Owners of private pools want the floor and walls kept clean without hauling a vacuum head about. Many of their pools already have a booster pump and a wall fitting. We need a pressure-side pool cleaner: a wheeled machine that lives on the end of the pump's hose and takes all its energy from that water. No electricity may enter the pool.

It must wander over the whole pool unattended, free itself from corners, brush plaster, tile and vinyl, and keep leaves and grit until the owner empties it. It works in chlorinated water at 10 to 35 °C, with sand about, and dries in full sun. People carry it by hand and push it along the deck in either direction.

The hose, its relief valve and its connector exist. The connector takes an 18 mm spigot with a 15 x 2 O-ring 4.5 mm below its end, and two opposed pins, 25.4 mm over their tips, 16.7 mm below the end.

| Need | Target or limit |
|---|---|
| Water supply | 3.5 bar, at most 3.0 m³/h |
| Size, width x length x height | at most 450 x 450 x 310 mm |
| Dry mass | at most 7.5 kg |
| Speed on a level floor | at least 0.2 m/s |
| Walls | climbs a vertical wall |
| Change of heading | by itself, at least every 40 s |
| Debris held | at least 3 L, 1 kg wet |
| Finest grit held | 0.1 mm |
| Emptying | by hand, no tools |
| Changing tyres and brushes | screwdriver only |
| Volume | 30,000 a year |
| Works cost | at most €110 |

---

**What 3.5 bar has to pay for**

Water must drive, brush, lift debris and push. A jet at 3.5 bar leaves at √(2 × 350,000/1000) = 26 m/s. A 3.2 mm jet then passes about 0.7 m³/h and pushes with about 5.2 N. That feeds one turbine. Three 3 mm venturi jets round the intake lift the debris, and a 3 mm thrust jet sits at the tail. With about 2.1 bar left at those four, they take 1.5 and 0.45 m³/h. The total is 2.65 m³/h.

**Staying on a wall**

Five foam floats bring the weight in water to about 3 N. Drag adds 2.8 N, so climbing needs 5.8 N. Thrust jet and vents give about 4.1 N. The intake's suction holds the tyres on with 3.3 to 4.5 N, which at a friction of 0.6 is 2 to 2.7 N of grip. All these are estimates, and they decide the layout:

| Choice | Taken | Alternative | Why it loses |
|---|---|---|---|
| Driven wheels | four | two | half the grip: 4.1 + 1.35 = 5.45 N, under 5.8 N; a larger thrust jet could make that up, but its push is needed for sand |
| Power | one turbine | one for each side | a second jet of this size makes 3.35 m³/h, over 3.0; two smaller ones still double the gears and their cost |
| Turning | reverse one side | swing the thrust jet | 2.4 N x 0.145 m = 0.35 N m; on the floor the tyres resist with 6.3 N x 0.6 x 0.2 m = 0.75 N m |
| Filter | coarse basket inside a fine one | one fine basket | leaves would lie on the fine mesh and blind it |

**One shaft between the wheels**

The turbine drives a cross shaft through 48/12 x 52/12 = 17.3 to 1. On each side a 30-tooth pinion stands between the front and rear wheel and meshes with a 60-tooth ring on both. At module 2 this puts each axle 90 mm from the shaft. The 174 mm tyres then clear each other by about 5 mm. The shaft makes 60 rpm and the wheels 30 rpm, or 0.27 m/s.

Inside teeth on the front wheels drive the brush gearboxes, and the roller halves make 30 x 52/12 = 130 rpm. Mitre gears on the shaft turn two sweeping discs under the body. One wheel moulding serves all four corners. Its inside teeth idle at the rear, but the cost aim favours one tool.

| Axis | Needs | At the shaft |
|---|---|---|
| Two roller halves | 0.15 N m each, 130 rpm | 0.65 N m |
| Two discs | 0.1 N m each, 60 rpm | 0.20 N m |
| Wheels | 2.7 N at 87 mm, 30 rpm | 0.12 N m |
| Sum | | 0.97 N m |

Stalled, the turbine gives 5.2 N x 27 mm x 17.3 = 2.4 N m. Churning takes about 1.1 N m at speed, which leaves 1.3 N m. The paddles run from the 26 m/s jet at 2.9 m/s, so nearer 1.05 N m is left before gear friction, barely above the 0.97 N m needed. Brush loads and churning are estimates, so the margin needs a test.

I size the drive line for 2.8 N m. The weakest section of the 8 mm hexagon shaft is a 6 mm clip groove, at 16 x 2800/(π x 6³) = 66 MPa. Annealed 316 yields in shear at about 118 MPa, but the groove's sharp corners may double the stress, so its fatigue must still be worked out, as must that of the acetal teeth.

**Turning by clockwork**

The right wheels have their own shaft. A clutch with three dogs joins it either to the drive shaft or to a mitre gear that turns backward. A gear train slows a cam to 60 x 20/54 x (12/54)² = 1.1 rpm. The cam has two ramps, so a shift comes every 27 s. Springs make both shifts, and dogs that meet tip to tip simply wait.

Reverse lasts 12° of the cam, 1.8 s. With a track of 352 mm that pivots the machine about 160°, less skid.

The cam's drops can't be climbed backward. Since people push the machine both ways, the first timer gear drives through a ratchet.

**Lifting and holding the dirt**

The duct leads into a canister that holds 3.3 L in the coarse basket and the lid. A TPU flap on the basket's collar, round the duct's end, keeps the catch in when the pump stops. The canister lifts out by its hood after a button is pressed. A thumb catch then frees the hinged lid. Full of water the canister weighs about 50 N, so ribs brace the catch and hinges.

**Pieces and processes**

At 30,000 a year moulding pays for nearly everything. Walls are mostly 2.2 to 3.5 mm thick with about 0.6° of draft.

| Pieces | Material | Process and what it asks |
|---|---|---|
| Chassis, discs, guards | PP-GF30 | moulded; slides for the chassis's side holes |
| Cover, panel, lid, hood, hubcaps | ASA, for sun | moulded; partings follow the seams |
| Gears, wheels, turbine, roller cores, stem | acetal | moulded; larger spur gears cored to webs |
| Gear housings, brackets, fork | PBT-GF30 | moulded; cored posts; acetal journals run in it |
| Baskets and meshes | PP, polyester fabric | moulded over flat die-cut mesh |
| Tyres, blades, scrubbers, flap | TPU | moulded; tyres stripped off the core's beads |
| Windows | copolyester | moulded, bonded in |
| Manifold, duct, button | ABS | moulded; manifold welded |
| Floats | foam | pressed in a shut mould |
| Pinion bushings | HDPE | moulded |
| Shafts | stainless 316 | hexagon bar, sawn and turned |
| Springs | stainless 304 | coiled |

Hexagon bar needs no keyways. Wheels and turbine run on bought ball bearings with plastic races, wet and unsealed. Screws, dowels, clips, O-rings and clamps are bought too.

**Two tubes and no cables**

Water enters the stem and divides there. One 14 x 10 mm polyurethane tube feeds the ring manifold round the intake. A second runs on to the thrust jet, where a screw across the passage trims the flow. Both bend at a 40 mm radius and are held on barbs by ear clamps.

**From the empty tub outward**

Axles, thrust jet, manifold and tail tube go in first, while the tub is open. The drive line follows as a unit, then engine, stem, feed tube, duct and steering gearbox. Engine and steering each stand on two dowels. Discs, brush gearboxes, wheels, front panel and cover close the machine.

A wheel comes off with one screw under its hubcap. With the front wheel off, that side's brush unit can be unscrewed and drawn out.

**Check against the brief**

The changes due before release aren't in the model yet: it still has the 3 mm thrust jet, the unsealed gap between duct and collar, air holes without valves and the ABS button, and it lacks air holes in the cover's rails.

| Target | Verdict |
|---|---|
| Supply | to be tested; 2.65 m³/h estimated, and more with the larger thrust jet |
| Hose connector | met: spigot, O-ring and pins as given |
| Size | met: 381 x 393 x 274 mm |
| Mass | met: 6.8 kg |
| Speed | to be tested; 0.27 m/s only if the engine leaves 0.97 N m at the shaft |
| Wall | to be tested empty, missed with sand aboard; 6.1 to 6.8 N against 5.8 N with the canister empty, so about 0.1 kg of sand may stop it. Before release a larger thrust jet must use part of the 0.35 m³/h still free; its bore and the sand it can then carry have to be worked out and tested, as it takes pressure from the venturi jets |
| Heading | to be tested, also in corners; every 27 s by tooth count |
| Debris | volume met, 3.3 L; lifting 1 kg wet to be tested |
| 0.1 mm grit | missed; the fine mesh is 0.06 mm, but the canister's joints have no gasket, and the 0.3 mm gap between duct and collar and the lid's two 3 mm air holes let such grit out. Before release a soft seal must close that gap and each hole needs a valve that a float shuts once the air is out, at the cost of a few more pieces, and all the joints and both valves are still to be tested with grit |
| Emptying, tyres and brushes | met: latches by hand, wheels and brush units by screws |
| Volume | not shown yet: moulded, die-cut, sawn, coiled or bought pieces suit it, but cycle times and cavities must be worked out, above all for 120,000 wheels a year |
| Cost | not costed, so quotes are needed before release; served by one wheel tool, moulded gears and sawn bar |
| Chlorine, sand, sun | not shown; acetal, TPU and the open bearings need long runs in such water, and the ABS button must become ASA |
| Plaster, tile, vinyl | brushing to be tested on each |
| Carrying | handle and cover screws to be worked out with water aboard |

Weak spots still open:

- The clutch dogs overlap 3.4 mm. Play and flex may leave only about 1.3 mm in reverse. The tolerances must be summed, and the dogs lengthened if they can slip. Beyond 0.6 mm that takes a longer clutch travel too, or both gears would engage at once in mid-shift.
- The underside's front edge is 12 mm above the floor, so hard debris thicker than that stays outside. The buyer must say whether that will do.
- The 304 springs may pit in chlorine and need a soak test, and 316 wire if they do.
- Lowered upright, the machine may trap about 0.25 L of air. That is 2.5 N against 3 N of weight, both estimates, so until tilted it sinks slowly or even floats. It needs air holes where that air collects, as in the cover's rails.

design.py (build123d, millimetres) builds the pieces and their assembly, and ends with product, the parts list, where each made piece names the folder of its shop programs. Its other words: bodies: what moves as one, the first standing still; joins: how the copies of a body hold; joints: a tree, each at 0 in the pose drawn; stops: copies that meet at the end of a range; couples: gears, screws, belts and cables; followers: pushed along until they touch; rolls: how it runs on the floor; springs: their two ends; order: each copy with the way it comes from, and how far; show: about six seconds of the product at work; along: threaded on before the wire is fixed; limbs: a latch, tab or flap that bends as part of its piece; yearly: how many are made in a year; spec: the ratings, loads, sizes and flows of such a product; drives: what moves each axis; tools: tool points with their payload. Part 1 of 4:

FILE: design.py
"""Four-wheel pressure-side pool cleaner, driven by one water turbine. The roller leads, toward -y; +x is its left side."""

import math
from functools import cache

from build123d import *


# ---------------------------------------------------------------- moulding and screws
DRAFT, PIN_DRAFT = 0.6, 0.55  # degrees: of walls, and of core pins and fits
WALL = 2.5
SKIN = 3  # covers
SEAM = 0.3  # between covers
PLAY = 0.3  # running fits, on the diameter, and end play
BIG_SCREW, SCREW, SMALL_SCREW = (4.2, 16), (3.5, 13), (2.9, 9.5)  # thread-forming: diameter, length
BIG_PILOT, PILOT, SMALL_PILOT = 3.3, 2.8, 2.3
BIG_CLEAR, CLEAR, SMALL_CLEAR = 4.8, 4.2, 3.4
BIG_BOSS, BOSS, SMALL_BOSS = 9, 7.5, 6
SIDES = (1, -1)  # left, right
DOWEL, DOWEL_SLIP, DOWEL_SLOT = (4, 14), 4.08, 0.3  # ISO 2338; of two dowels one has a hole, and one a slot so much longer each way
DOWEL_PRESS = {"PP": 3.94, "PBT": 3.96}

# ---------------------------------------------------------------- top cover
BODY_HALF = 157.5
SEAM_Z = 157  # cover to chassis and front panel, at the sides
WAVE = [  # x, drop of the seam, bow of the front
    (0, -17, -10), (34, -17, -10), (62, -17, -9), (82, -15.3, -7.5), (100, -10.5, -6), (117, -4.7, -4.5), (134, -0.8, -2.5), (151, 0, -0.5),
    (170, 0, 2),
]
NOSE_Y = -167
SHOULDER = [  # y, z
    (NOSE_Y - 1, 130), (NOSE_Y - 0.5, 150), (NOSE_Y + 0.5, 165), (NOSE_Y + 3, 174), (-148, 182), (-118, 191), (-82, 194), (-45, 189), (-5, 185),
    (35, 193), (80, 200), (120, 195), (146, 186), (155, 176), (156.5, 160), (157.5, 130),
]
SHOULDER_LEAN, SHOULDER_EDGE = 3.5, 5.5
SHOULDER_GROOVE_X = 132
TAIL_Y, POD_X = 146, 117  # the tail lies between two pods
CHEEK_X, CHEEK_Y = (44, 55), 152.6  # and swells into two vented cheeks
RAIL = [(-205, 158), (-186, 164.5), (-165, 170), (-110, 192), (-42, 227), (-5, 248), (12, 253.5), (40, 250)]  # y, z
SPINE_PLAN = [(65, -191.5, 17), (75.5, -45, 300), (76, 36, 10)]
SPINE_EDGE = 5
HANDLE_REAR_Y = -168
WELL_PLAN = [(52.5, HANDLE_REAR_Y + 1, 5), (56.5, -45, 100), (70, 45, 5)]
WELL_Z = 130
PEDESTAL_PLAN = [(0, -143, 170), (48, -136, 32), (105, -60, 32), (105, 120, 32)]
PEDESTAL_LEAN = 22
RIDGE = [(-150, 184), (-120, 189.5), (-98, 197), (-70, 209.5), (-42, 224), (2, 248), (38, 262), (72, 264.5), (110, 259), (150, 238)]  # y, z
HUMP_Z, HUMP_LEAN, HUMP_EDGE = 194, 19.5, 14
CANISTER_FRONT, CANISTER_REAR = -42, 136
HUMP_PLAN = [(52, -88, 36), (92, -28, 90), (109.5, 72, 150), (103, CANISTER_REAR, 38)]
LEDGE_Z, LEDGE_W = 168, 5  # the canister's seat
HINGE_BAY = [(47, -53.5, 2), (47, -30, 2)]  # under the hood, for the canister's hinges and the duct
LATCH_DECK_Z = 196
HOOK_Z = LATCH_DECK_Z - SKIN - 0.7  # play for the six mouldings between seat and hook
LATCH_POCKET = [(38, -97, 10), (41, -30, 2)]
LATCH_SLOT = (10, -75, -62)  # half width, front, rear
STEM_X, STEM_Y = 85, -62
STEM_PAD_Z, STEM_FLANGE_D = 189.5, 26
FRONT_POST, REAR_POST = (27.5, -126.5, 132), (127, 130, 156)  # x, y, height of the cover's four screws

# ---------------------------------------------------------------- front panel and recess
PANEL = [(0, 60), (0, 95), (0, 122), (1, 138), (1, 152), (1, 170)]  # part of the corners' swell that has faded, z
PANEL_SWELL = (2, 7)  # at the middle and at the corners
FLUTE_Z, FLUTE_DEPTH = (140.5, 145.8), 1.3
PANEL_BACK_Y = -155
PANEL_FOOT = [(0, 80.8, 0), (110, 80.2, 80), (135.5, 75, 1), (165, 93, 0)]  # x, z; it passes the blades' ends by 3
FACET = [(45, -179.3, 73), (82, -177.7, 81), (108, -176.5, 91.5), (132, -174.8, 106), (153, -171.8, 125), (170, -166, 144)]  # the crease
FACET_LEAN = 21
SURROUND = [(0, 81, 230), (54, 87.5, 30), (66, 121, 50), (65, 165, 0)]  # x, z
SURROUND_FRONT_Y = -190
MOUTH = [(0, 96.3, 160), (40.5, 102, 13), (47.5, 124, 80), (53, 165, 0)]  # x, z
MOUTH_Y = -176
RECESS_END = [(0, 113, 160), (35, 116, 13), (42, 132, 60), (47, 165, 0)]
RECESS_BACK = [(-148, 100), (-137.5, 140)]  # y, z
RECESS_DRAIN = [(31, MOUTH_Y - 2, 0), (29, MOUTH_Y + 9, 2)]
RECESS_SCREW, RECESS_EAR_Y = (56.5, 128), MOUTH_Y + 0.2
PANEL_TAB = (132, -122, 108)  # x, y, z of its screw
PANEL_RIB_X, PANEL_RIB_Z = (68, 100), (92, 116)  # ribs that sit on the chassis's front rim and butt on its wall
PANEL_HOOKS, HOOK_RISE = (WAVE[3], WAVE[5]), 6  # and ribs that rise behind the cover's rim

# ---------------------------------------------------------------- canister
LID_Z = 173
WINDOW = [(6, 197, 5), (112, 200, 12), (92, 241, 14), (24, 238, 14)]  # y, z
PANE, PANE_LAP = 1.5, 5
GRIP_PLAN, GRIP_Z = [(27, 2, 14), (33, 96, 24)], 236  # finger room behind the hood
HOOD = [(-135, 190), (-115, 206), (-92, 225.5), (-68, 246), (-40, 263), (-8, 273.5), (25, 274.5), (70, 268)]  # y, z
HOOD_CROWN, HOOD_HALF = 18, 90  # its drop, so far from the middle
HOOD_FOOT = [(0, -120, 190), (47, -114, 28), (66, -46, 120), (91, 4, 70), (91, 90, 14)]  # at z = 185
HOOD_HEAD = [(0, -114, 160), (38, -109, 20), (44, -46, 120), (49, 4, 70), (49, 90, 14)]  # at z = 280
HOOD_EDGE, HOOD_REAR_Y, HOOD_SEAM_Y = 12, 44, -70
HOOD_SCREWS = [(39, -26, 238), (38, 2, 252)]  # x, y, z
BADGE_PLAN, BADGE_DEPTH = [(34, -57, 2.5), (33, -20, 4)], 1.2
BUTTON_PLAN = [(0, -107, 150), (29.5, -105, 9), (33.5, HOOD_SEAM_Y, 1)]
DISH_PLAN, DISH_DEPTH = [(0, -103, 150), (26, -101.5, 6), (28.5, -80, 7), (0, -71, 55)], 3
BUTTON_PIVOT, TRUNNION_D, BUTTON_SWING = (-75, 224), 5, 8  # y, z
BUTTON_SPRING_Y, SPRING_SEAT_Z = -56, 244
BUTTON_SPRING = {"wire": 0.8, "outer": 8, "active_coils": 9, "free_length": 27, "fitted_length": 20}
RETAINER_SCREW, RETAINER_T = (24, -55), 3.6
RETAINER_Z = BUTTON_PIVOT[1] - TRUNNION_D / 2
UPPER_RIM_Z = LEDGE_Z + 2.4
HINGE, HINGE_X, KNUCKLE_R, KNUCKLE_W, LID_SWING = (-47.5, 174.5), 38, 4.5, 6.85, 100
CATCH_Y, CATCH_Z, CATCH_W, CATCH_T, CATCH_BITE, CATCH_SWING = 130, 192, 26, 2.3, 2.8, 8  # the thumb catch that keeps the lid shut: 6 N
CATCH_RIB, RIM_RIB_T, RIM_RIB_H = (129.8, 150, 104), 2, 8  # the rib under the catch: its back, knee and foot
RIM_BRACE = (-35, 30)  # y of a brace's ends, on the hinge's rib and on the side wall
THUMB_PLAN = [(17, 124, 2), (17, 160, 2)]
DECK_LIP = (0.4, 2, 4.5)  # gap, thickness and height of the lip that stands inside the lid's rim
COLLAR_Z, COLLAR_WALL = 183, 2.2
FLAP_T, FLAP_BAR_T, FLAP_HINGE, FLAP_SWING = 2.2, 3, (-33.5, -27.5, 0.9), 50  # its hinge is a thin strip: front, rear, thickness
FLAP_SCREW = (47, -34)
BASKET_WALL, MESH_T, MESH_LAP, PANE_SPAN, STRUT = 2.4, 0.2, 3.5, (0.08, 0.88), 4  # the panes span this part of a wall's height
BASKETS = {  # rim outline and height, floor outline and height, saddle; upper basket and lid hold 3.3 litres
    "lower": (((93, 23, 9), (93, 122, 10)), UPPER_RIM_Z, ((84, 53, 8), (84, 118, 8)), 50, ((25, 48, 0), (10, 100, 6))),
    "upper": (((89.5, 27, 7), (89.5, 118.5, 7)), LID_Z, ((79, 55, 6), (79, 113, 6)), 62, ((29, 60, 0), (14, 107, 6))),
}
SIDE_PANES = [  # parts of the meshed field's width and height
    [(0, 0), (0, 1), (0.3, 1), (0.27, 0)], [(0.38, 0.24), (0.36, 1), (0.69, 1)], [(0.38, 0), (0.76, 1), (1, 1), (1, 0)],
]

# ---------------------------------------------------------------- chassis
FLOOR_Z, FLOOR_T = 12, 3.5
WALL_X, WALL_FOOT_T = 151, 4.3
FRONT_Y, FRONT_RIM_Z = -135, 104
HULL = [(FRONT_Y - 2, 200, 0), (FRONT_Y, 23, 4), (-127, FLOOR_Z, 4), (88, FLOOR_Z, 70), (135, 33, 40), (155, 80, 30), (156.5, 200, 0)]  # y, z
TAIL = [(70, 6, 0), (100, 19, 20), (139, 55, 10), (139.6, 104, 30), (145.8, 148, 20), (146.5, 210, 0), (200, 210, 0), (200, 6, 0)]  # y, z
CHEEK = [(120, 67, 0), (TAIL_Y, 104, 12), (CHEEK_Y - 0.2, 148, 20), (CHEEK_Y + 0.5, 220, 0), (120, 220, 0)]  # y, z
TAIL_SECTION = [(145, 0, 0), (139, 50, 14), (POD_X + 1, 70, 14), (POD_X - 2, 250, 0)]  # x, z
SKIRT = [(158, -97, 4), (158, 40, 60), (150, 82, 0)]
NOTCH_X = 114  # the front corners make room for the brush gearboxes
NOTCH = [(-150, 0, 0), (-97.6, 0, 0), (-98.5, 73, 3), (-110, 85, 3), (-150, 105, 0)]  # y, z
DISC_X, RECESS_R, RECESS_Z = 77, 77, 36
ROOF_Z = RECESS_Z + FLOOR_T
INTAKE = [(0, -106.5, 0), (37, -104.5, 13), (33, -78, 30), (0, -46, 20)]
NECK_Z = 42
FUNNEL = [(0, -113, 600), (126, -105, 4), (78, -85, 60), (30, -76, 0)]
SCOOP = [(150, -104, 0), (147, -79, 14), (84, -84, 90), (30, -71, 0)]  # the shallow step round the funnel
VENT_X, VENT_W, VENT_Z = (0, 19, 64, 83, 102), 14, (110, 144)
FLOOR_RIBS = [  # x, from y, to y, top; the tall pair keeps the canister's tail down
    (43, 50, 121, 48), (43, 119.7, 145, 69), (70, 60, 145, 48), (102, 60, 145, 48), (70, -140, -65, 36), (96, -140, -65, 36),
]
DRAIN_SLOT = (17, 121, 4.5, 12)  # x, y, width, length
DRAIN_HOLE = (51, -126.5, 8)
CUSP_Y, CUSP_R = 27, 6  # the rounded points between the recesses
CUSP_RIB = [(15, RECESS_Z + 1), (CUSP_Y + 1.5, RECESS_Z + 1), (CUSP_Y + 1.5, 22)]  # y, z
ARROW_H, SPIN_ARROW_R, SPIN_ARROW_ANGLE = 0.6, 63, 20  # raised arrows show which way the discs turn
ROOF_ARROW, DISC_ARROW = (72, 61, 1), (43, 53, 2)  # tail, tip, half width; in line, they show that the carrier's screw can be reached

# ---------------------------------------------------------------- wheels
TYRE_R, TYRE_X, TYRE_EDGE = 87, (161.5, 190.5), 4
AXLE_Y, AXLE_Z = 90, TYRE_R
RIM_R, WHEEL_WALL = 79.5, 4
TYRE_STRETCH, SLEEVE_STRETCH = 0.5, 1.6  # on the radius: tyres and roller sleeves are drawn as moulded, so much under their seats
BEADS, BEAD_L, BEAD_H, BEAD_X = 10, 12, 1.5, (164, 167)  # beads on the rim lie in pockets of the tyre, and hold it every way
WHEEL_MODULE, RING_TEETH, PINION_TEETH = 2, 60, 30
INNER_TEETH, SPUR_TEETH = 52, 12
SHIFT = 0.35  # of the small pinions; their mates take it off
RING_X = (153, 161)
PINION_X = (152.5, 160.5)
WHEEL_BEARING, WHEEL_BEARING_X = (12, 28, 8), (164, 174)  # 6001
AXLE_END_X = WHEEL_BEARING_X[1] + WHEEL_BEARING[2] + PLAY
AXLE_SCREW_R, AXLE_SCREW_ANGLES, AXLE_PILOT_D = 17, (30, 150, 270), 16
SPOKES, CLIP_R, CLIP_X, CLIP_W = 5, 70, 174, 10  # the hubcap

# ---------------------------------------------------------------- drive shafts and discs
SHAFT = (0, AXLE_Z)  # y, z
HEX, HEX_FIT, HEX_LAND, JOURNAL = 8, 0.15, 5, 15
SHAFT_END_X = 146.5
BRACKET_W, BRACKET_SCREW_Y, BRACKET_PEG_Y = 12, 24, 12
BRACKET_X = (131, -44.2, -115.3, -131)
MITRE_MODULE, MITRE_TEETH = 2, 24
MITRE_FACE, MITRE_BACK, MITRE_THRUST, MITRE_R = 19, 26, 26.5, 25.3  # from the cones' apex
MITRE_HUB = 30
PILOT_D, PILOT_L = 7.5, 8
DOG_R, DOG_ANGLE, DOG_H, DOGS = (10, 13.5), 36, 7, 3
DOG_TIP, DOG_FLANK = 18, 22  # degrees: a tip's width, and the lean of the flanks, which offsets their friction so that they part under load
CLUTCH_TRAVEL, CLUTCH_HALF, GROOVE_W = 8, 11.4, 4.5
CLUTCH_R = (12.9, 14.7, 18)  # bore, groove, flanges
LUG_HALF, LUG_ANGLE = 4, 360 / DOGS - DOG_ANGLE - 3
HUB_NOSE = (13, 9)  # diameter, and depth of the pocket in which it steadies the reverse gear
HUB_WAIST = -14
CLUTCH_X = -DISC_X + CLUTCH_TRAVEL / 2
DOG_BITE = CLUTCH_TRAVEL / 2 + CLUTCH_HALF + DOG_H - MITRE_FACE
CLIP = (6, 12, 0.7)  # DIN 6799: groove, outside, thickness
DISC_R, DISC_PLATE_R, DISC_HUB_R, VANES = 75, 57, 20, 8
DISC_Z = (9, 28.5)
DISC_SOCKET_Z = (22, 30.5)
CARRIER_R, CARRIER_SCREW_R, CARRIER_T = 26, 32, 3.5
CARRIER_TURN, ACCESS_ANGLE = {1: 135, -1: 45}, 67.5
DISC_TURN = {side: turn - ACCESS_ANGLE for side, turn in CARRIER_TURN.items()}
BAYONET_LUGS, BAYONET_LUG, BAYONET_TWIST = (120, 240), (3.5, 10, 3.2), 28  # degrees from the screw; reach, width and height; degrees
LUG_PLAY = 0.2

# ---------------------------------------------------------------- brushes
BRUSH_MODULE, BRUSH_TEETH, IDLER_TEETH = 1.5, 20, 21
BRUSH_PITCH = BRUSH_MODULE * (BRUSH_TEETH + IDLER_TEETH) / 2
SPUR_ANGLE = 220
ROLLER_R, ROLLER_X, BLADES, ROLLER_CORE_R, SLEEVE_R = 38, (9, 108), 14, 20, 22.8
ROLLER_Z = ROLLER_R  # on its core the roller grows by 1.3, and the fitted tyres lift it by 0.45: the blades are pressed 0.85 onto the floor
BLADE_T, BLADE_CORNER = (2.2, 1.1), 2  # at root and tip
SCRUBBER_R, SCRUBBER_X, FINS = 34, (134.5, 157), 16
CASE_R, CASE_X, CASE_EAR = 20.5, (115, 129), 26
CASE_LID_X = CASE_X[1] + WALL
BRUSH_GEAR_X, BRUSH_HUB_X = (119.5, 127), (114.6, 131.9)
CASE_SCREW = (1.5 * BRUSH_PITCH, 15)
CASE_LAND = 4  # the length of the gears' bearings in case and lid
CASE_NOTCH, CASE_NOTCH_AT = (4, 1.8), (9, 2 * BRUSH_PITCH - 4)  # water flushes the grit out through these
ROLLER_SHAFT_X = (102, 144)
SUPPORT_HALF, SUPPORT_SCREW_Z = 3.5, (52, 70)
GUARD_Y, GUARD_Z, GUARD_T = (-156, -137.5), 79.6, 2.4
GUARD_RIB, GUARD_TONGUE = (2, 8), (-152, -142)

# ---------------------------------------------------------------- engine
ENGINE_MODULE, SMALL_TEETH, COMPOUND_TEETH, AXLE_GEAR_TEETH = 1.5, 12, 48, 52
JET_OFFSET, TURBINE_R, PADDLES = 27, 32, 12
TURBINE = (STEM_Y - JET_OFFSET, 98)  # y, z
CHAMBER = [(-126, 61, 36), (-50, 61, 36), (-41.5, 135, 3), (-126, 135, 36)]
GEAR_CASE = [(-72, 63.5, 16), (-36, 63.5, 3), (-16, 108, 3), (-4, 116, 3), (-4, 146.5, 22), (-72, 146.5, 30), (-107, 108, 12), (-104, 86, 8), (-88, 80, 4)]
CHAMBER_X, PARTITION_X, GEAR_COVER_X = 70, (98, 101), (123, 126)
CHAMBER_SCREWS = [(-117, 70), (-117, 126), (-57, 68)]
GEAR_COVER_SCREWS = [(-58, 62), (-93, 127), (-10, 141)]
ENGINE_FEET = [(-56, 75), (-76, 125), (-101, 115), (-45, 140), (-15, 128)]
TURBINE_BEARING, TURBINE_BEARING_X = (10, 19, 5), (65, 118)  # 6800
COMPOUND_X, AXLE_GEAR_X, AXLE_HUB_X = (102.5, 109.5, 121.5), (113, 121), (107, 124.6)
ENGINE_PIN, ENGINE_PIN_X = (5, 28), 99.2  # ISO 2338; it fills both its blind holes
MODULE_DOWELS = [(-62, 107), (-28, 133)]  # engine and steering gearbox each stand on two dowels in their side wall
NOZZLE_Z, ENGINE_JET_D = (122.5, 136, 146), 3.2  # tip, seat, top
STEM_SCREW = (8.5, 15)

# ---------------------------------------------------------------- the shafts' ends and grooves
SHAFT_CHAMFER, TAP_DEPTH, DRILL_DEPTH = 0.8, 11, 14
GROOVE, GROOVE_PLAY = 0.9, 0.1
SHAFT_START_X = -DISC_X + MITRE_FACE + PILOT_L
SHAFT_CLIPS = (DISC_X - MITRE_HUB - 0.85, DISC_X - MITRE_FACE + 0.15, AXLE_HUB_X[0] - 0.85)
STEER_SHAFT_CLIP = DISC_X + MITRE_FACE + HUB_NOSE[1] - 1
STEER_SHAFT_START = DISC_X - MITRE_FACE + PLAY
STEER_SHAFT_TIP = STEER_SHAFT_START - PILOT_L + 1

# ---------------------------------------------------------------- steering gearbox
TIMER_MODULE, TAKE_OFF_TEETH, TIMER_TEETH = 1, 20, 54
TIMER_ANGLES = (135, 155, 268)  # from each axis to the next
TIMER_X, TIMER_W, TIMER_HUB = (-108, -103, -98), 4, 18
RATCHET_TEETH, RATCHET_R, RATCHET_WEB = 24, (21.6, 22.8), 1.6  # inside the first gear's rim: tips and roots, and the floor under them
RATCHET_SLEEVE, RATCHET_PLAY = (6.6, 11), 0.2  # the pawl pinion turns on it: diameter, and where it ends
PAWLS, PAWL_R, PAWL_W = 3, (19.6, 21, 22.7), 1.8  # an arm's inner edge, outer edge and nose
PAWL_ANGLE, PAWL_NOSE = 56, 10  # degrees: of an arm, and of its nose
PAWL_SLOT, PAWL_GAP = 1.6, 2.5  # the room under an arm, and ahead of it
TIMER_CASE = [(-89, 62, 20), (-33, 62, 3), (-29, 100, 3), (-14, 116, 3), (6, 118, 3), (6, 146, 14), (-40, 159, 20), (-89, 159, 28)]
TIMER_MOUTH = [(-40, 55), (20, 55), (20, 122), (-15, 122), (-40, 102)]  # open toward the drive shaft
TIMER_CASE_X = (-111.5, -54)
TIMER_LID_SCREWS = [(-82.6, 152.6), (-84.5, 66.5), (8.5, 128)]  # the second stands beside the lid's shoe
TIMER_FEET = [(-54, 72), (-76, 124), (-45, 148), (-8, 132)]
TIMER_PIN, TIMER_PIN_X = (4, 65), -113.7
GUIDE_TUBE, SLEEVE_L = (6, 0.9), 26.5  # outside and wall; the fork's sleeve on it
BORE_LAND = 15  # keeps cam wheel and fork square on their pins, so that the clutch stays in its dogs
CAM_R, CAM_CREST, CAM_WAIST, CAM_HAT = (20, 23.5), 13, 15, (10.6, 2, 25.6)  # the hat's bore radius, wall and depth
SHOE_ANGLES = {"fork": 12, "lid": 24}  # their difference is the time in reverse
CAM_LEAD = 30  # degrees that the cam still has to turn until the fork drops
SEAT_X = (TIMER_X[0], TIMER_X[2] - 0.4, TIMER_X[2] + 1.6)  # the spring seat's foot, flange and face
FORK_T, JAW_R = 4, 21
FORK_SPRING = {"wire": 1.3, "outer": 15, "active_coils": 8, "free_length": 49, "fitted_length": 17}  # 39 N forward, 29 N in reverse
CAM_SPRING = {"wire": 2, "outer": 20, "active_coils": 7, "free_length": 54}  # 77 N after the drop, 105 N before it

# ---------------------------------------------------------------- water parts
STEM_D, STEM_TOP_Z, STEM_BORE = 18, 221, 12.4
STEM_RING_Z, BAYONET_Z, BAYONET_W = 216.5, 204.3, 25.4
STEM_BARB_Z = 157
BARB_D, BARB_BORE, BARB_L = 10.4, 7.7, 16
TUBE_D, TUBE_BORE, TUBE_BEND = 14, 10, 40
MANIFOLD_Z, MANIFOLD_W, MANIFOLD_WALL, LID_LIP = (NECK_Z, 55), 11, 2.2, 1.2
MANIFOLD_BARB = (12, -38, 49)  # x, y of its root, z
MANIFOLD_SCREWS = [(52, -92), (-52, -92)]
JETS = [((29, -89), (40, -94)), ((-29, -89), (-40, -94)), ((0, -60), (0, -47))]  # each jet, and where its spur leaves the ring
JET_D, JET_SEAT_D, JET_FLANGE = 3, 6, (7, 1.2)
DUCT_WALL = 2.9
DUCT = [(57.2, 0), (85, 3), (115, 16), (145, 43), (170.1, 72)]  # z, and how far the intake's outline has moved rearward
SPIGOT_WALL, SPIGOT_H = 1.5, 8  # the duct's end stands in the canister's collar
THRUST_Y, THRUST_Z, THRUST_SCREW_X = 139.2, 72, 19
THRUST_THREAD, THRUST_TAP_DRILL = (20, 1.5, 5.7), 18.5  # M20 x 1.5 and its reach from the tail; cut after moulding
NUT_Z = (0.6, 8.2, 10.8)  # face, end of the bore, top
BALL_R, BALL_Z, THRUST_D, THRUST_TIP = 7, 5.5, 3, 7.6
THROAT_D, THROTTLE_Z, THROTTLE_SEAT, THROTTLE_PITCH = 4.4, -12.5, 12.6, 1.89  # a screw across the thrust jet's passage sets its flow
THROTTLE_OPEN = THROAT_D / 2 + BIG_SCREW[1]
FLOAT_AT, FLOAT_PLAN, FLOAT_Z = (130.5, 81), [(15, -39, 6), (15, 39, 6)], (56, 180)
PEG_Y, PEG_D, PEG_Z, PEG_GRIP = 23, 7, 157, 1
FRONT_FLOAT_X, FRONT_FLOAT_HALF = 105, 41
FRONT_FLOAT_Y, FRONT_FLOAT_Z = (-160, -129, -90), (117, 137.5, 159, 171)  # front, step, rear; foot, step, waist, top
FRONT_PEG = (20, -110, 146)  # from the float's middle, y, z
NOSE_FLOAT_PLAN, NOSE_FLOAT_Z = [(41, -118, 8), (41, -58, 5)], (100, 158, 181)  # foot, waist, top
NOSE_FLOAT_BACK = [(-105, 100), (-90, 125), (-58, 156)]  # y, z: it lies along the duct
NOSE_PEG = (20, -88, 158)
BLEED_D, LID_BLEED, COVER_BLEED = 3, (50, 72), (SHOULDER_GROOVE_X + 1.2, 79)  # let the air out, so that it sinks
FLOOD_D, TIMER_FLOOD, CORE_FLOOD_R, CORE_FLOODS = 6, (-50, 153.5), 13, 4  # these flood the steering gearbox and the roller cores


# ================================================================ sketches and features
CUT, KEEP = Mode.SUBTRACT, Mode.INTERSECT
FAR = 300


def tan(degrees):
    return math.tan(math.radians(degrees))


def mix(low, high, part):
    return low + (high - low) * part


def polar(radius, degrees, centre=(0, 0)):
    return (centre[0] + radius * math.cos(math.radians(degrees)), centre[1] + radius * math.sin(math.radians(degrees)))


def both(half):
    """A symmetric outline from the corners of its +u half."""
    return [*half, *((-c[0], *c[1:]) for c in half[::-1] if c[0])]


def pair(u, v):
    return [(u, v), (-u, v)]


def flipped(corners, side):
    return [(side * c[0], *c[1:]) for c in corners]


def oblong(u0, u1, v0, v1, r=0):
    return [(u0, v0, r), (u1, v0, r), (u1, v1, r), (u0, v1, r)]


def hexagon(flats):
    return [polar(flats / math.sqrt(3), 60 * k) for k in range(6)]


def wedge(angle, turn=0, centre=(0, 0)):
    return [centre, *(polar(30, turn + hand * angle / 2, centre) for hand in SIDES)]


def arrow(tail, tip, half):
    """An arrow along u."""
    neck = tip + math.copysign(5, tail - tip)
    return [(tail, -half), (neck, -half), (neck, -half - 2), (tip, 0), (neck, half + 2), (neck, half), (tail, half)]


def link(a, b, r):
    """A round-ended bar from a to b."""
    way = math.degrees(math.atan2(b[1] - a[1], b[0] - a[0]))
    return [(*polar(r * math.sqrt(2), way + turn, end), r - 0.1) for end, turn in ((b, -45), (b, 45), (a, 135), (a, 225))]


def outline(corners, inset=0, taper=0):
    """A closed wire through corners (u, v, radius), moved inward by inset. Its radii bear a further inset of taper."""
    points = [Vector(*c[:2]) for c in corners]
    hand = math.copysign(1, sum(p.cross(q).Z for p, q in zip(points, points[1:] + points[:1])))
    rounds = []
    for k, (corner, point) in enumerate(zip(corners, points)):
        a, b = (point - points[k - 1]).normalized(), (points[(k + 1) % len(points)] - point).normalized()
        point = point + Vector(-a.Y - b.Y, a.X + b.X) * (hand * inset / (1 + a.dot(b)))
        if len(corner) < 3 or not corner[2]:
            rounds.append([point])
            continue
        turn = math.atan2(a.cross(b).Z, a.dot(b))
        convex = math.copysign(1, turn * hand)
        radius = max(corner[2] - inset * convex, 0.3 + max(taper * convex, 0))
        reach = radius * math.tan(abs(turn) / 2)
        rounds.append([point - a * reach, point + (b - a).normalized() * radius * (1 / math.cos(turn / 2) - 1), point + b * reach])
    edges = []
    for k, (this, following) in enumerate(zip(rounds, rounds[1:] + rounds[:1])):
        assert (following[0] - this[-1]).dot(points[(k + 1) % len(points)] - points[k]) > 0, f"no room for the radius at {corners[k]}"
        if len(this) == 3:
            edges.append(Edge.make_three_point_arc(*this))
        edges.append(Edge.make_line(this[-1], following[0]))
    return Wire(edges)


def station(along, w):
    """The sketch plane at w along an axis. Its u and v are y, z along "x"; x, z along "y"; x, y along "z"."""
    return {"x": Plane.YZ.offset(w), "y": Plane.XZ.offset(-w), "z": Plane.XY.offset(w)}[along]


def sketch(corners, w=0, along="z", inset=0, taper=0):
    return station(along, w) * Face(outline(corners, inset, taper))


class Pad(BasePartObject):
    """An outline extruded from start to end. It narrows toward end by the draft, or widens if that is negative."""

    def __init__(self, corners, start, end, draft=DRAFT, inset=0, along="z", mode=Mode.ADD):
        base = sketch(corners, start, along, inset, abs(end - start) * tan(draft))
        way = station(along, end).origin - station(along, start).origin
        solid = Solid.extrude(base, way)
        if draft:
            walls = [f for f in solid.faces() if abs(f.normal_at().dot(way.normalized())) < 0.5]
            solid = solid.draft(walls, Plane(station(along, start).origin, z_dir=way), draft)
        super().__init__(solid, mode=mode)


class Turned(BasePartObject):
    """A profile of (radius, w) revolved about the axis through each point of at."""

    def __init__(self, profile, at=((0, 0),), along="z", mode=Mode.ADD):
        section = [(c[0], -c[1] if along == "y" else c[1], *c[2:]) for c in profile]
        solid = Solid.revolve(sketch(section, 0, "y"), 360, Axis.Z)
        super().__init__(Compound([station(along, 0).location * Pos(*point[:2]) * solid for point in at]), mode=mode)


class Boss(Turned):
    """A round boss, or with mode=CUT a cored hole: d across at start, narrowing toward end by the draft."""

    def __init__(self, d, start, end, at=((0, 0),), draft=DRAFT, along="z", mode=Mode.ADD):
        super().__init__([(0, start), (d / 2, start), (d / 2 - abs(end - start) * tan(draft), end), (0, end)], at, along, mode)


class Bore(Turned):
    """A cored through hole that is d across at its waist, or along a parallel land there, and opens toward both ends."""

    def __init__(self, d, start, waist, end, at=((0, 0),), along="z", mode=CUT, land=0):
        levels = (start, waist - land / 2, waist + land / 2, end) if land else (start, waist, end)
        super().__init__([(0, start), *((d / 2 + (abs(w - waist) - land / 2) * tan(DRAFT), w) for w in levels), (0, end)], at, along, mode)


class Pilot(Boss):
    """A cored hole for a thread-forming screw, from its mouth to its end."""

    def __init__(self, d, mouth, end, at=((0, 0),), along="z", mode=CUT):
        super().__init__(d + 0.1, mouth, end, at, PIN_DRAFT, along, mode)


def block(x=(-FAR, FAR), y=(-FAR, FAR), z=(-FAR, FAR)):
    x, y, z = sorted(x), sorted(y), sorted(z)
    return Solid.make_box(x[1] - x[0], y[1] - y[0], z[1] - z[0], Plane((x[0], y[0], z[0])))


def swept(rows, closing, inset=0):
    """A smooth body lofted across x. Each row is x and the control points (y, z) of a side profile; the body lies to the right of the profile, and closing shuts it."""
    sections = []
    for x, profile in rows:
        poles = []
        for k, (y, z) in enumerate(profile):
            before, after = profile[max(k - 1, 0)], profile[min(k + 1, len(profile) - 1)]
            way = Vector(0, after[0] - before[0], after[1] - before[1]).normalized()
            poles.append(Vector(x, y + way.Z * inset, z - way.Y * inset))
        spans = len(poles) - 3
        back = [poles[-1], *(Vector(x, y, z) for y, z in closing), poles[0]]
        sections.append(Wire([
            Edge.make_bspline(poles, [0] * 3 + list(range(spans + 1)) + [spans] * 3, 3), *(Edge.make_line(a, b) for a, b in zip(back, back[1:])),
        ]))
    return Solid.make_loft(sections)


def roof(profile, inset=0, crown=0, half=130, floor=100):
    """What lies under a side profile that drops by crown toward x = +-half."""
    rows = [(x, [(y, z - crown * (x / half) ** 2) for y, z in profile]) for x in ((-half, 0, half) if crown else (-half, half))]
    return swept(rows, [(profile[-1][0], floor), (profile[0][0], floor)], inset)


def crest_edges(part):
    """The edges round the face that looks up."""
    return max((f for f in part.faces() if f.normal_at().Z > 0.6), key=lambda f: f.area).edges()


# ================================================================ gears
PRESSURE = math.radians(20)


def flank(module, teeth, shift, lash, tip, root):
    """Radius and half angle along a tooth's involute flank, from root to tip."""
    pitch = module * teeth / 2
    base, low, high = pitch * math.cos(PRESSURE), pitch + module * (shift - root), pitch + module * (shift + tip)
    involute = lambda angle: math.tan(angle) - angle
    half = (module * (math.pi / 2 + 2 * shift * math.tan(PRESSURE)) - lash) / (2 * pitch) + involute(PRESSURE)
    first = max(base, low)
    points = [(r, math.degrees(half - involute(math.acos(base / r)))) for r in (first, first + 0.45 * (high - first), high)]
    return [(low, points[0][1]), *points] if low < base - 0.15 else points


def toothed(points, teeth):
    """The outline of a gear from one flank; a tooth lies on +x."""
    edges = []
    for k in range(teeth):
        up, down, following = ([polar(r, 360 * n / teeth + hand * a) for r, a in points] for n, hand in ((k, -1), (k, 1), (k + 1, -1)))
        for side in (up, down):
            edges.append(Edge.make_three_point_arc(*side[-3:]))
            edges += [Edge.make_line(*side[:2])] if len(side) > 3 else []
        edges += [Edge.make_line(up[-1], down[-1]), Edge.make_line(down[0], following[0])]
    return Face(Wire(edges))


class Teeth(BasePartObject):
    """A spur gear about z, from start to end. Long teeth take draft. With mode=CUT it is the room inside a ring gear."""

    def __init__(self, module, teeth, start, end, shift=0, draft=0, mode=Mode.ADD):
        lash, tip, root = (-0.1 * module, 1.25, 1) if mode == CUT else (0.1 * module, 1, 1.25)
        points = flank(module, teeth, shift, lash, tip, root)
        first = Pos(0, 0, start) * toothed(points, teeth)
        if draft:
            thin = abs(end - start) * tan(draft)
            last = Pos(0, 0, end) * toothed([(r - thin, a - math.degrees(0.7 * thin / r)) for r, a in points], teeth)
            super().__init__(Solid.make_loft([first.outer_wire(), last.outer_wire()], ruled=True), mode=mode)
        else:
            super().__init__(Solid.extrude(first, (0, 0, end - start)), mode=mode)


@cache
def mitre_teeth():
    """Straight bevel teeth at 45 degrees, with the cones' apex at the origin and the gear below it."""
    lean, back = math.sqrt(0.5), MITRE_MODULE * MITRE_TEETH
    points = [(r * lean / (back - r * lean), a / lean) for r, a in flank(MITRE_MODULE, MITRE_TEETH / lean, 0, 0.12 * MITRE_MODULE, 1, 1.25)]
    with BuildPart() as gear:
        loft([Pos(0, 0, -depth) * toothed([(r * depth, a) for r, a in points], MITRE_TEETH) for depth in (MITRE_BACK + 1, 15)], ruled=True)
        blank = [
            (0, -MITRE_FACE), (16, -MITRE_FACE), (19.3, -15.7), (MITRE_R - 0.2, -19), (MITRE_R, -MITRE_BACK), (18.5, -MITRE_BACK),
            (15, -MITRE_FACE - 3.3), (0, -MITRE_FACE - 3.3),
        ]
        Turned(blank, mode=KEEP)
    return gear.part


def meshing(centre, teeth, turn, other, other_teeth, inside=False):
    """How far the gear at other is turned to mesh with the one at centre."""
    line = math.degrees(math.atan2(other[1] - centre[1], other[0] - centre[0]))
    if inside:
        return line - (line - turn) * teeth / other_teeth
    return line + 180 - (180 - (line - turn) * teeth) / other_teeth


def nearest(turn, teeth, wanted):
    """The same mesh, whole teeth further on, as near as it comes to a wanted angle."""
    return turn + round((wanted - turn) * teeth / 360) * 360 / teeth


def between(a, reach_a, b, reach_b):
    """The upper point that lies reach_a from a and reach_b from b."""
    span = math.dist(a, b)
    return polar(reach_a, math.degrees(math.atan2(b[1] - a[1], b[0] - a[0]) + math.acos((reach_a**2 + span**2 - reach_b**2) / (2 * reach_a * span))), a)


# ---------------------------------------------------------------- axes that the gears set, as (y, z)
FRONT_AXLE, REAR_AXLE = (-AXLE_Y, AXLE_Z), (AXLE_Y, AXLE_Z)
SPUR = polar(WHEEL_MODULE * (INNER_TEETH - SPUR_TEETH) / 2, SPUR_ANGLE, FRONT_AXLE)
CASE_TURN = 180 + math.degrees(math.asin((SPUR[1] - ROLLER_Z) / (2 * BRUSH_PITCH)))
IDLER, ROLLER = polar(BRUSH_PITCH, CASE_TURN, SPUR), polar(2 * BRUSH_PITCH, CASE_TURN, SPUR)
CASE_EARS = [polar(CASE_EAR, CASE_TURN + turn, SPUR) for turn in (-90, 90)]  # upper, lower
COMPOUND = between(TURBINE, ENGINE_MODULE * (SMALL_TEETH + COMPOUND_TEETH) / 2, SHAFT, ENGINE_MODULE * (SMALL_TEETH + AXLE_GEAR_TEETH) / 2)
TIMER = [polar(TIMER_MODULE * (TAKE_OFF_TEETH + TIMER_TEETH) / 2, TIMER_ANGLES[0], SHAFT)]
for angle in TIMER_ANGLES[1:]:
    TIMER.append(polar(TIMER_MODULE * (SMALL_TEETH + TIMER_TEETH) / 2, angle, TIMER[-1]))
SHOE_EDGE = math.degrees(math.atan2(TIMER[0][1] - TIMER[2][1], TIMER[0][0] - TIMER[2][0])) + SHOE_ANGLES["fork"] / 2  # where the ramp meets the fork


# ================================================================ outer forms; inset moves each face into the material
def wave_rows():
    return [*((-x, drop, bow) for x, drop, bow in WAVE[:0:-1]), *WAVE]


def flank_edges(part, length):
    """The long edges where a lofted skin meets its flat sides."""
    skin = max(part.faces().filter_by(GeomType.BSPLINE), key=lambda f: f.area * (f.center().Y < 100 and f.center().Z > 110))
    return [e for e in skin.edges() if abs(e.center().X) > 140 and e.length > length]


@cache
def below_seam(gap=0):
    """All that lies under the cover's rim."""
    with BuildPart() as body:
        with BuildSketch(station("y", -FAR)):
            with BuildLine():
                wave = Spline([(x, SEAM_Z + drop - gap) for x, drop, _ in wave_rows()[1:-1]], tangents=[(1, 0), (1, 0)])
                Polyline(wave @ 1, (FAR, SEAM_Z - gap), (FAR, 0), (-FAR, 0), (-FAR, SEAM_Z - gap), wave @ 0)
            make_face()
        extrude(amount=-2 * FAR)
        Pad([(-92, 0), (FAR, 0), (FAR, SEAM_Z - gap), (-88, SEAM_Z - gap), (-92, 135)], -FAR, FAR, 0, along="x")
    return body.part


@cache
def shoulders(inset):
    rows = [(x, [(y + bow * (y < -140), z + drop * (1 if y < 0 else 0.45)) for y, z in SHOULDER]) for x, drop, bow in wave_rows()]
    flanks = both([(BODY_HALF + 60 * tan(SHOULDER_LEAN), SEAM_Z - 60), (BODY_HALF - 60 * tan(SHOULDER_LEAN), SEAM_Z + 60)])
    with BuildPart() as body:
        add(swept(rows, [(SHOULDER[-1][0] - inset, 105), (NOSE_Y + inset, 105)], inset))
        Pad(flanks, -FAR, FAR, 0, inset, "y", KEEP)
        add(block(z=(135 - inset, FAR)), mode=KEEP)
        fillet(flank_edges(body.part, 100), SHOULDER_EDGE - inset)
        Pad(both([(CHEEK_X[0], TAIL_Y, 6), (CHEEK_X[1], CHEEK_Y, 6), (POD_X - 2, CHEEK_Y, 3), (POD_X + 8, TAIL_Y + 30, 0)]), 125, 220, -1, -inset, mode=CUT)
    return body.part


@cache
def hump(inset):
    with BuildPart() as body:
        Pad(both(HUMP_PLAN), HUMP_Z - 34 - inset, 272, HUMP_LEAN, inset / math.cos(math.radians(HUMP_LEAN)) - (34 + inset) * tan(HUMP_LEAN))
        add(roof(RIDGE, inset), mode=KEEP)
        fillet(crest_edges(body.part), HUMP_EDGE - inset)
    return body.part


@cache
def spine(inset):
    """The handle's bar and its two rails, before the well is sunk between them."""
    with BuildPart() as body:
        Pad(both(SPINE_PLAN), WELL_Z + 3 - inset, 270, 1.2, inset)
        add(roof(RAIL, inset), mode=KEEP)
        fillet(crest_edges(body.part), SPINE_EDGE - inset)
    return body.part


@cache
def well(inset):
    """The room between the rails: for the hand in front, for the hood above the pedestal."""
    with BuildPart() as pedestal:
        Pad(both(PEDESTAL_PLAN), WELL_Z - 6, 197, PEDESTAL_LEAN, inset * 1.08 - 4 * tan(PEDESTAL_LEAN))
        Pad(oblong(-120, 120, -104 + inset, 120), WELL_Z - 6, 280, 8)
        add(roof(RIDGE, inset - 0.6), mode=KEEP)
    with BuildPart() as body:
        Pad(both(WELL_PLAN), WELL_Z - 4, 290, -1.8, -inset)
        add(pedestal.part, mode=CUT)
    return body.part


@cache
def tower(inset):
    """Hump and rails as one form, which cover and canister lid share."""
    with BuildPart() as body:
        add(hump(inset))
        add(spine(inset))
    return body.part


@cache
def canister_plan(inset, start, end, draft):
    with BuildPart() as body:
        Pad(both(HUMP_PLAN), start, end, draft, inset)
        Pad(oblong(-FAR, FAR, CANISTER_FRONT, FAR), start, end, draft, inset, mode=KEEP)
    return body.part


@cache
def cover_form(inset):
    with BuildPart() as body:
        add(tower(inset))
        Pad(oblong(-FAR, FAR, CANISTER_FRONT - 0.7, FAR), LEDGE_Z - inset, 290, -DRAFT, -inset, mode=CUT)
        add(block(y=(CANISTER_FRONT + 5, FAR)), mode=CUT)
        add(shoulders(inset))
        Boss(2 * (14.2 - inset * 0.45), STEM_PAD_Z - inset, 165, [(STEM_X, STEM_Y)], -42)
        Boss(2 * (14.6 + inset), STEM_PAD_Z + 0.4 - inset, 240, [(STEM_X, STEM_Y)], -1, mode=CUT)
        add(well(inset), mode=CUT)
        add(canister_plan(-0.7 - inset, LEDGE_Z - inset, 290, -DRAFT), mode=CUT)
        Pad(both(LATCH_POCKET), LATCH_DECK_Z - inset, 260, -2, -inset, mode=CUT)
        Pad(both(HINGE_BAY), LEDGE_Z - inset, 260, -DRAFT, -inset, mode=CUT)
    return body.part


def thumb_recess(inset):
    return Pad(both(THUMB_PLAN), LID_Z - 4, 260, -DRAFT, -inset, mode=Mode.PRIVATE)


@cache
def lid_form(inset):
    with BuildPart() as body:
        add(tower(inset))
        add(well(inset), mode=CUT)
        add(canister_plan(inset - 0.3, LID_Z - inset, 290, DRAFT), mode=KEEP)
        Pad(both(GRIP_PLAN), GRIP_Z - inset, 290, -12, -inset * 0.8, mode=CUT)
        add(thumb_recess(inset), mode=CUT)
    return body.part


@cache
def hood_roof(inset):
    return roof(HOOD, inset, HOOD_CROWN, HOOD_HALF, 170)


@cache
def hood_form(inset):
    with BuildPart() as body:
        loft([sketch(both(HOOD_FOOT), 185, inset=inset * 1.05), sketch(both(HOOD_HEAD), 280, inset=inset * 1.05)], ruled=True)
        add(hood_roof(inset), mode=KEEP)
        fillet(crest_edges(body.part), HOOD_EDGE - inset)
    return body.part


@cache
def panel_form(inset):
    swell = lambda x: PANEL_SWELL[0] + (PANEL_SWELL[1] - PANEL_SWELL[0]) * (x / WAVE[-1][0]) ** 2
    rows = [(x, [(NOSE_Y + bow - swell(x) * (1 - faded), z + drop * (z > 110)) for faded, z in PANEL]) for x, drop, bow in wave_rows()]
    with BuildPart() as body:
        add(swept(rows, [(-130 + inset, 170), (-130 + inset, 60)], inset))
        Pad(both([(BODY_HALF - 2.5, 55), (BODY_HALF + 1.3, 175)]), -130, -200, 1, inset - 0.3, "y", KEEP)
        fillet([e for e in body.edges() if abs(e.center().X) > 140 and e.length > 90 and e.center().Y < -160], 4 - inset)
        for side in SIDES:
            add(facet(side, inset), mode=CUT)
        if not inset:
            add(flute(), mode=CUT)
        with BuildPart() as surround:
            Pad(both(SURROUND), -166, -200, 16, inset - 2.6, "y")
            Pad([(SURROUND_FRONT_Y - 3, 180), (SURROUND_FRONT_Y + 5, 60), (-150, 60), (-150, 180)], -FAR, FAR, 0, inset, "x", KEEP)
            fillet([e for e in surround.faces().sort_by(Axis.Y)[0].edges() if e.center().Z < 150], 4.5 - inset)
    return body.part


def facet(side, inset):
    """What is shaved off a lower corner of the front panel."""
    lean = tan(FACET_LEAN)
    return Solid.make_loft([sketch([
        (y + inset * 1.07 - 25 * lean, z + 25), (y + inset * 1.07 + (z - 50) * lean, 50), (-200, 50), (-200, z + 25),
    ], side * x, "x").outer_wire() for x, y, z in FACET])


def flute():
    """The groove that follows the seam across the front panel."""
    low, high = FLUTE_Z
    section = [(FLUTE_DEPTH, low + 0.7), (FLUTE_DEPTH, high - 0.7), (-6, high + 3), (-6, low - 3)]
    return Solid.make_loft([sketch([(NOSE_Y + bow - 0.3 + y, z + drop) for y, z in section], x, "x").outer_wire() for x, drop, bow in wave_rows()])

# ================================================================ covers
def make_top_cover():
    """Shoulders, handle and the canister's seat in one shell."""
    rear_pegs = [peg for hand in SIDES for peg in pair(FLOAT_AT[0], FLOAT_AT[1] + hand * PEG_Y)]
    front_pegs = [peg for hand in SIDES for peg in pair(FRONT_FLOAT_X + hand * FRONT_PEG[0], FRONT_PEG[1])]
    with BuildPart() as cover:
        add(cover_form(0))
        add(cover_form(SKIN), mode=CUT)
        add(below_seam(), mode=CUT)
        add(canister_plan(LEDGE_W, LEDGE_Z - 8, LEDGE_Z + 1, 0), mode=CUT)
        Pad(both(HINGE_BAY), LEDGE_Z + 1, LEDGE_Z - 8, inset=0.4, mode=CUT)
        Boss(STEM_FLANGE_D + 0.6, 180, 192, [(STEM_X, STEM_Y)], 0, mode=CUT)
        half, front, rear = LATCH_SLOT
        Pad(oblong(-half, half, front, rear, 1), LATCH_DECK_Z - 4, LATCH_DECK_Z + 1, 0, mode=CUT)
        with BuildPart(mode=CUT):  # styling grooves in the rear shoulders
            for side in SIDES:
                Pad(flipped([
                    (SHOULDER_GROOVE_X, 15, 0.3), (SHOULDER_GROOVE_X + 2.4, 15, 0.3), (SHOULDER_GROOVE_X + 2.4, 140, 0.3),
                    (SHOULDER_GROOVE_X, 140, 0.3),
                ], side), 175, 210, -3)
            add(shoulders(0.9), mode=CUT)
        with BuildPart():  # bosses for the four screws that come up through the chassis, and the floats' pegs
            for x, y, z in (FRONT_POST, REAR_POST):
                Boss(BIG_BOSS, z, 200, pair(x, y), -DRAFT)
                Pilot(BIG_PILOT + 0.1, z, 200, pair(x, y))
            for pegs, z in ((rear_pegs, PEG_Z), (front_pegs, FRONT_PEG[2]), (pair(*NOSE_PEG[:2]), NOSE_PEG[2])):
                Boss(PEG_D, z, 205, pegs, -DRAFT)
                Boss(PEG_D - 3, z, 205, pegs, mode=CUT)
            add(cover_form(SKIN / 2), mode=KEEP)
        Boss(BLEED_D, 185, 205, pair(*COVER_BLEED), 0, mode=CUT)
    return cover.part


def panel_mouth(inset):
    return Pad(both(MOUTH), MOUTH_Y + 4, -200, -9, 0.6 - inset, "y", Mode.PRIVATE)


def panel_tab(side):
    x, y, z = PANEL_TAB
    return Pad(flipped(oblong(x - 9, x + 9, z, z + WALL), side), y + 6, -180, -PIN_DRAFT, along="y", mode=Mode.PRIVATE)


def tab_holes():
    x, y, z = PANEL_TAB
    return Boss(CLEAR, z - 3, z + WALL + 0.5, pair(x, y), 0, mode=Mode.PRIVATE)


def hook_rooms():
    """Where the cover's rim comes down in front of the panel's hooks."""
    return [
        block((side * (x - 3), side * (x + 3)), (-200, NOSE_Y + bow + SKIN + 0.6), (SEAM_Z + drop - 2 * SEAM, SEAM_Z + drop + HOOK_RISE + 2))
        for x, drop, bow in PANEL_HOOKS for side in SIDES
    ]


def make_front_panel():
    """The grey face with its raised surround. Two screwed tabs and four ribs tie it to the chassis, four hooks to the cover."""
    tab_x, tab_y, tab_z = PANEL_TAB
    with BuildPart() as panel:
        add(panel_form(0))
        with BuildPart(mode=CUT):
            add(panel_form(SKIN))
            Pad(both(MOUTH), MOUTH_Y, -200, -9, -2, "y", CUT)
        add(panel_mouth(0), mode=CUT)
        add(block(y=(PANEL_BACK_Y, FAR)), mode=CUT)
        add(below_seam(SEAM), mode=KEEP)
        Pad(both([*PANEL_FOOT, (165, 200, 0)]), -210, -140, 0, along="y", mode=KEEP)
        with BuildPart():
            for side in SIDES:
                for x in PANEL_RIB_X:
                    Pad(flipped(oblong(x - 0.6, x + 0.6, *PANEL_RIB_Z), side), FRONT_Y + 5, -180, -PIN_DRAFT, along="y")
                for x, drop, bow in PANEL_HOOKS:
                    seam = SEAM_Z + drop
                    Pad(flipped(oblong(x - 0.9, x + 0.9, seam - 14, seam + HOOK_RISE), side), NOSE_Y + bow + 10, -180, -PIN_DRAFT, along="y")
            add([block(y=(FRONT_Y - 1.1, 0), z=(0, FRONT_RIM_Z + 0.1)), *hook_rooms()], mode=CUT)
            for side in SIDES:
                add(panel_tab(side))
                for x in (tab_x - 9, tab_x + 7):
                    Pad(flipped(oblong(x, x + 2, tab_z + 1, tab_z + 8), side), tab_y + 5, -180, -PIN_DRAFT, along="y")
            Boss(SMALL_BOSS, RECESS_EAR_Y, -195, pair(*RECESS_SCREW), -DRAFT, "y")
            with BuildPart(mode=KEEP):
                add(panel_form(SKIN / 2))
                add(block(y=(-150, -100)))
        add(tab_holes(), mode=CUT)
        Pilot(SMALL_PILOT, RECESS_EAR_Y, RECESS_EAR_Y - 9.5, pair(*RECESS_SCREW), "y")
    return panel.part


@cache
def recess_room(inset):
    (y0, z0), (y1, z1) = RECESS_BACK
    with BuildPart() as room:
        loft([sketch(both(MOUTH), MOUTH_Y - 3 - inset, "y", -0.6 - inset), sketch(both(RECESS_END), -125, "y", -inset)], ruled=True)
        Pad([
            (y0 - (y1 - y0) / 2, z0 - (z1 - z0) / 2), (2 * y1 - y0, 2 * z1 - z0), (-220, 2 * z1 - z0), (-220, z0 - (z1 - z0) / 2),
        ], -FAR, FAR, 0, -inset, "x", KEEP)
        back = max((f for f in room.faces() if f.normal_at().Y > 0.9), key=lambda f: f.area)
        fillet([e for e in back.edges() if e.center().Z < 160], 7 + inset)
    return room.part


def make_front_recess():
    """The pocket under the handle, which takes the fingers."""
    x, z = RECESS_SCREW
    with BuildPart() as recess:
        add(recess_room(2.2))
        for side in SIDES:
            Pad(flipped(oblong(44, x + 3.6, z - 4, z + 4, 2), side), RECESS_EAR_Y, RECESS_EAR_Y + 2.2, 0, along="y")
        add(recess_room(0), mode=CUT)
        Pad(oblong(-80, 80, 80, SEAM_Z + WAVE[0][1] - SEAM), RECESS_EAR_Y, -120, along="y", mode=KEEP)
        Boss(SMALL_CLEAR, RECESS_EAR_Y - 1, RECESS_EAR_Y + 4, pair(x, z), 0, "y", CUT)
        Pad(both(RECESS_DRAIN), 90, 112, 0, mode=CUT)
    return recess.part


# ================================================================ canister
def window_prism(side, inset):
    return Pad(WINDOW, side * 60, side * 125, -1, inset + 0.5, "x", Mode.PRIVATE)


def window_opening(side, inset=0):
    return Pad(WINDOW, side * 66, side * 125, -1, PANE_LAP + 0.6 + inset, "x", Mode.PRIVATE)


def hinge_hole(side, d, start, end):
    """Cored from the side; start and end count from the gap between the knuckles."""
    return Boss(d, side * (HINGE_X + start), side * (HINGE_X + end), [HINGE], 0, "x", Mode.PRIVATE)


def lid_hinge_hole(side):
    return hinge_hole(side, DOWEL[0] + PLAY, 0, -DOWEL[1] / 2 - 0.2)


def basket_hinge_hole(side):
    return hinge_hole(side, DOWEL_PRESS["PP"], 0, DOWEL[1] / 2 + 0.2)


def knuckle(side, middle, profile):
    """One knuckle of the lid's hinge, from its side profile about the axis; its faces are drafted from the axis."""
    (y, z), half = HINGE, KNUCKLE_W / 2
    faces = both([(half - 16 * tan(DRAFT), -16), (half, 0), (half - 16 * tan(DRAFT), 16)])
    with BuildPart() as lug:
        Pad([(y + c[0], z + c[1], *c[2:]) for c in profile], -FAR, FAR, 0, along="x")
        Pad([(side * middle + x, z + height) for x, height in faces], -FAR, FAR, 0, along="y", mode=KEEP)
    return lug.part


def catch_bar():
    """Bridges the thumb recess. The catch comes up behind it and hooks over it."""
    inner, half = CATCH_Y + CATCH_T + 0.5, THUMB_PLAN[0][0] + 1
    profile = [(inner + 1.6, LID_Z), (CANISTER_REAR + 0.25, LID_Z), (CANISTER_REAR + 0.05, CATCH_Z), (inner, CATCH_Z), (inner - 0.2, LID_Z + 3)]
    return Pad(profile, -half, half, 0, along="x", mode=Mode.PRIVATE)


def make_canister_lid(stock=0):
    """The canister's upper half, hinged in front. stock is what the toolmaker leaves on the windows' seats."""
    r, wall, foot = KNUCKLE_R, CANISTER_FRONT + 1 - HINGE[0], LID_Z - HINGE[1]
    lug = [(-r, -r, r - 0.1), (r - 1, -r, 2), (r + 0.2, foot), (wall, foot), (wall, 2 * r), (-r, r - 0.5, 3)]
    with BuildPart() as lid:
        add(lid_form(0))
        add(lid_form(SKIN), mode=CUT)
        with BuildPart(mode=CUT):  # seats of the windows
            for side in SIDES:
                add(window_prism(side, stock))
            add(hump(PANE - stock), mode=CUT)
        add([catch_bar(), *(knuckle(side, HINGE_X - (KNUCKLE_W + PLAY) / 2, lug) for side in SIDES)])
        add([room for side in SIDES for room in (window_opening(side, stock), lid_hinge_hole(side))], mode=CUT)
        for x, y, z in HOOD_SCREWS:  # seats of the hood's screws
            Boss(12, z, z - 10, pair(x, y), -2)
            Boss(7.6, z - WALL, z - 16, pair(x, y), -2, mode=CUT)
            Boss(CLEAR, z - 4, z + 1, pair(x, y), 0, mode=CUT)
        Boss(BLEED_D, GRIP_Z, 270, pair(*LID_BLEED), 0, mode=CUT)
    return lid.part


def make_window(side):
    with BuildPart() as window:
        add(window_prism(side, 0.25))
        add(hump(0), mode=KEEP)
        add(hump(PANE), mode=CUT)
    return window.part


def make_left_window():
    return make_window(1)


def make_right_window():
    return make_window(-1)


@cache
def hood_seat():
    """What lies under the hood's rim."""
    return roof(RIDGE, -0.6 - SEAM)


def make_hood():
    """The canister's grip, which carries button and badge."""
    y, z = BUTTON_PIVOT
    seat_r = (TRUNNION_D + PLAY) / 2
    with BuildPart() as hood:
        add(hood_form(0))
        add(hood_form(SKIN), mode=CUT)
        add(hood_seat(), mode=CUT)
        add(block(y=(HOOD_REAR_Y, FAR)), mode=CUT)
        with BuildPart(mode=CUT):
            Pad(both(BADGE_PLAN), 235, 285, -1)
            add(hood_roof(BADGE_DEPTH), mode=CUT)
        with BuildPart(mode=CUT):  # the seam between nose and grip
            Pad(oblong(-70, 70, HOOD_SEAM_Y, HOOD_SEAM_Y + 0.8), 205, 260, -DRAFT)
            add(hood_form(0.7), mode=CUT)
        Pad(both(BUTTON_PLAN), 200, 260, -1, mode=CUT)
        with BuildPart():
            for x, screw_y, seat in HOOD_SCREWS:
                Boss(BOSS, seat, 280, pair(x, screw_y), -DRAFT)
                Pilot(PILOT, seat, 280, pair(x, screw_y))
            Boss(BOSS, RETAINER_Z, 270, pair(*RETAINER_SCREW), -DRAFT)
            Pilot(PILOT, RETAINER_Z, 270, pair(*RETAINER_SCREW))
            Boss(5, RETAINER_Z + 9.9, 270, [(0, BUTTON_SPRING_Y)], -DRAFT)
            for wide, long in ((5, 0.8), (0.8, 5)):
                Pad(oblong(-wide, wide, BUTTON_SPRING_Y - long, BUTTON_SPRING_Y + long), SPRING_SEAT_Z, 270, -DRAFT)
            Boss(2.6, RETAINER_Z, 270, [(0, BUTTON_SPRING_Y)], mode=CUT)
            for side in SIDES:
                Pad(flipped(oblong(35.2, 37.2, y - 5.5, y + 6), side), RETAINER_Z, 250, -DRAFT)
            add(hood_form(SKIN - 0.8), mode=KEEP)
        Pad([
            (y + u, z + v, r)
            for u, v, r in both([(seat_r + 0.15, -seat_r - 1, 0), (seat_r, seat_r + 0.05, TRUNNION_D / 2)])
        ], -39, 39, 0, along="x", mode=CUT)
    return hood.part


def make_badge():
    with BuildPart() as badge:
        Pad(both(BADGE_PLAN), 235, 285, 0, 0.1)
        add(hood_roof(-0.3), mode=KEEP)
        add(hood_roof(BADGE_DEPTH), mode=CUT)
        with BuildPart(mode=CUT):  # the field lies inside a raised border
            Pad(both(BADGE_PLAN), 235, 285, 0, 2)
            add(hood_roof(0.15), mode=CUT)
    return badge.part


@cache
def button_form(inset):
    with BuildPart() as body:
        Pad(both(BUTTON_PLAN), 190 - inset, 260, DRAFT, 0.1 + inset)
        add(hood_roof(inset + 0.2), mode=KEEP)
        with BuildPart(mode=CUT):
            Pad(both(DISH_PLAN), 195, 260, -3, 2 - inset * 0.6)
            add(hood_roof(inset + DISH_DEPTH), mode=CUT)
    return body.part
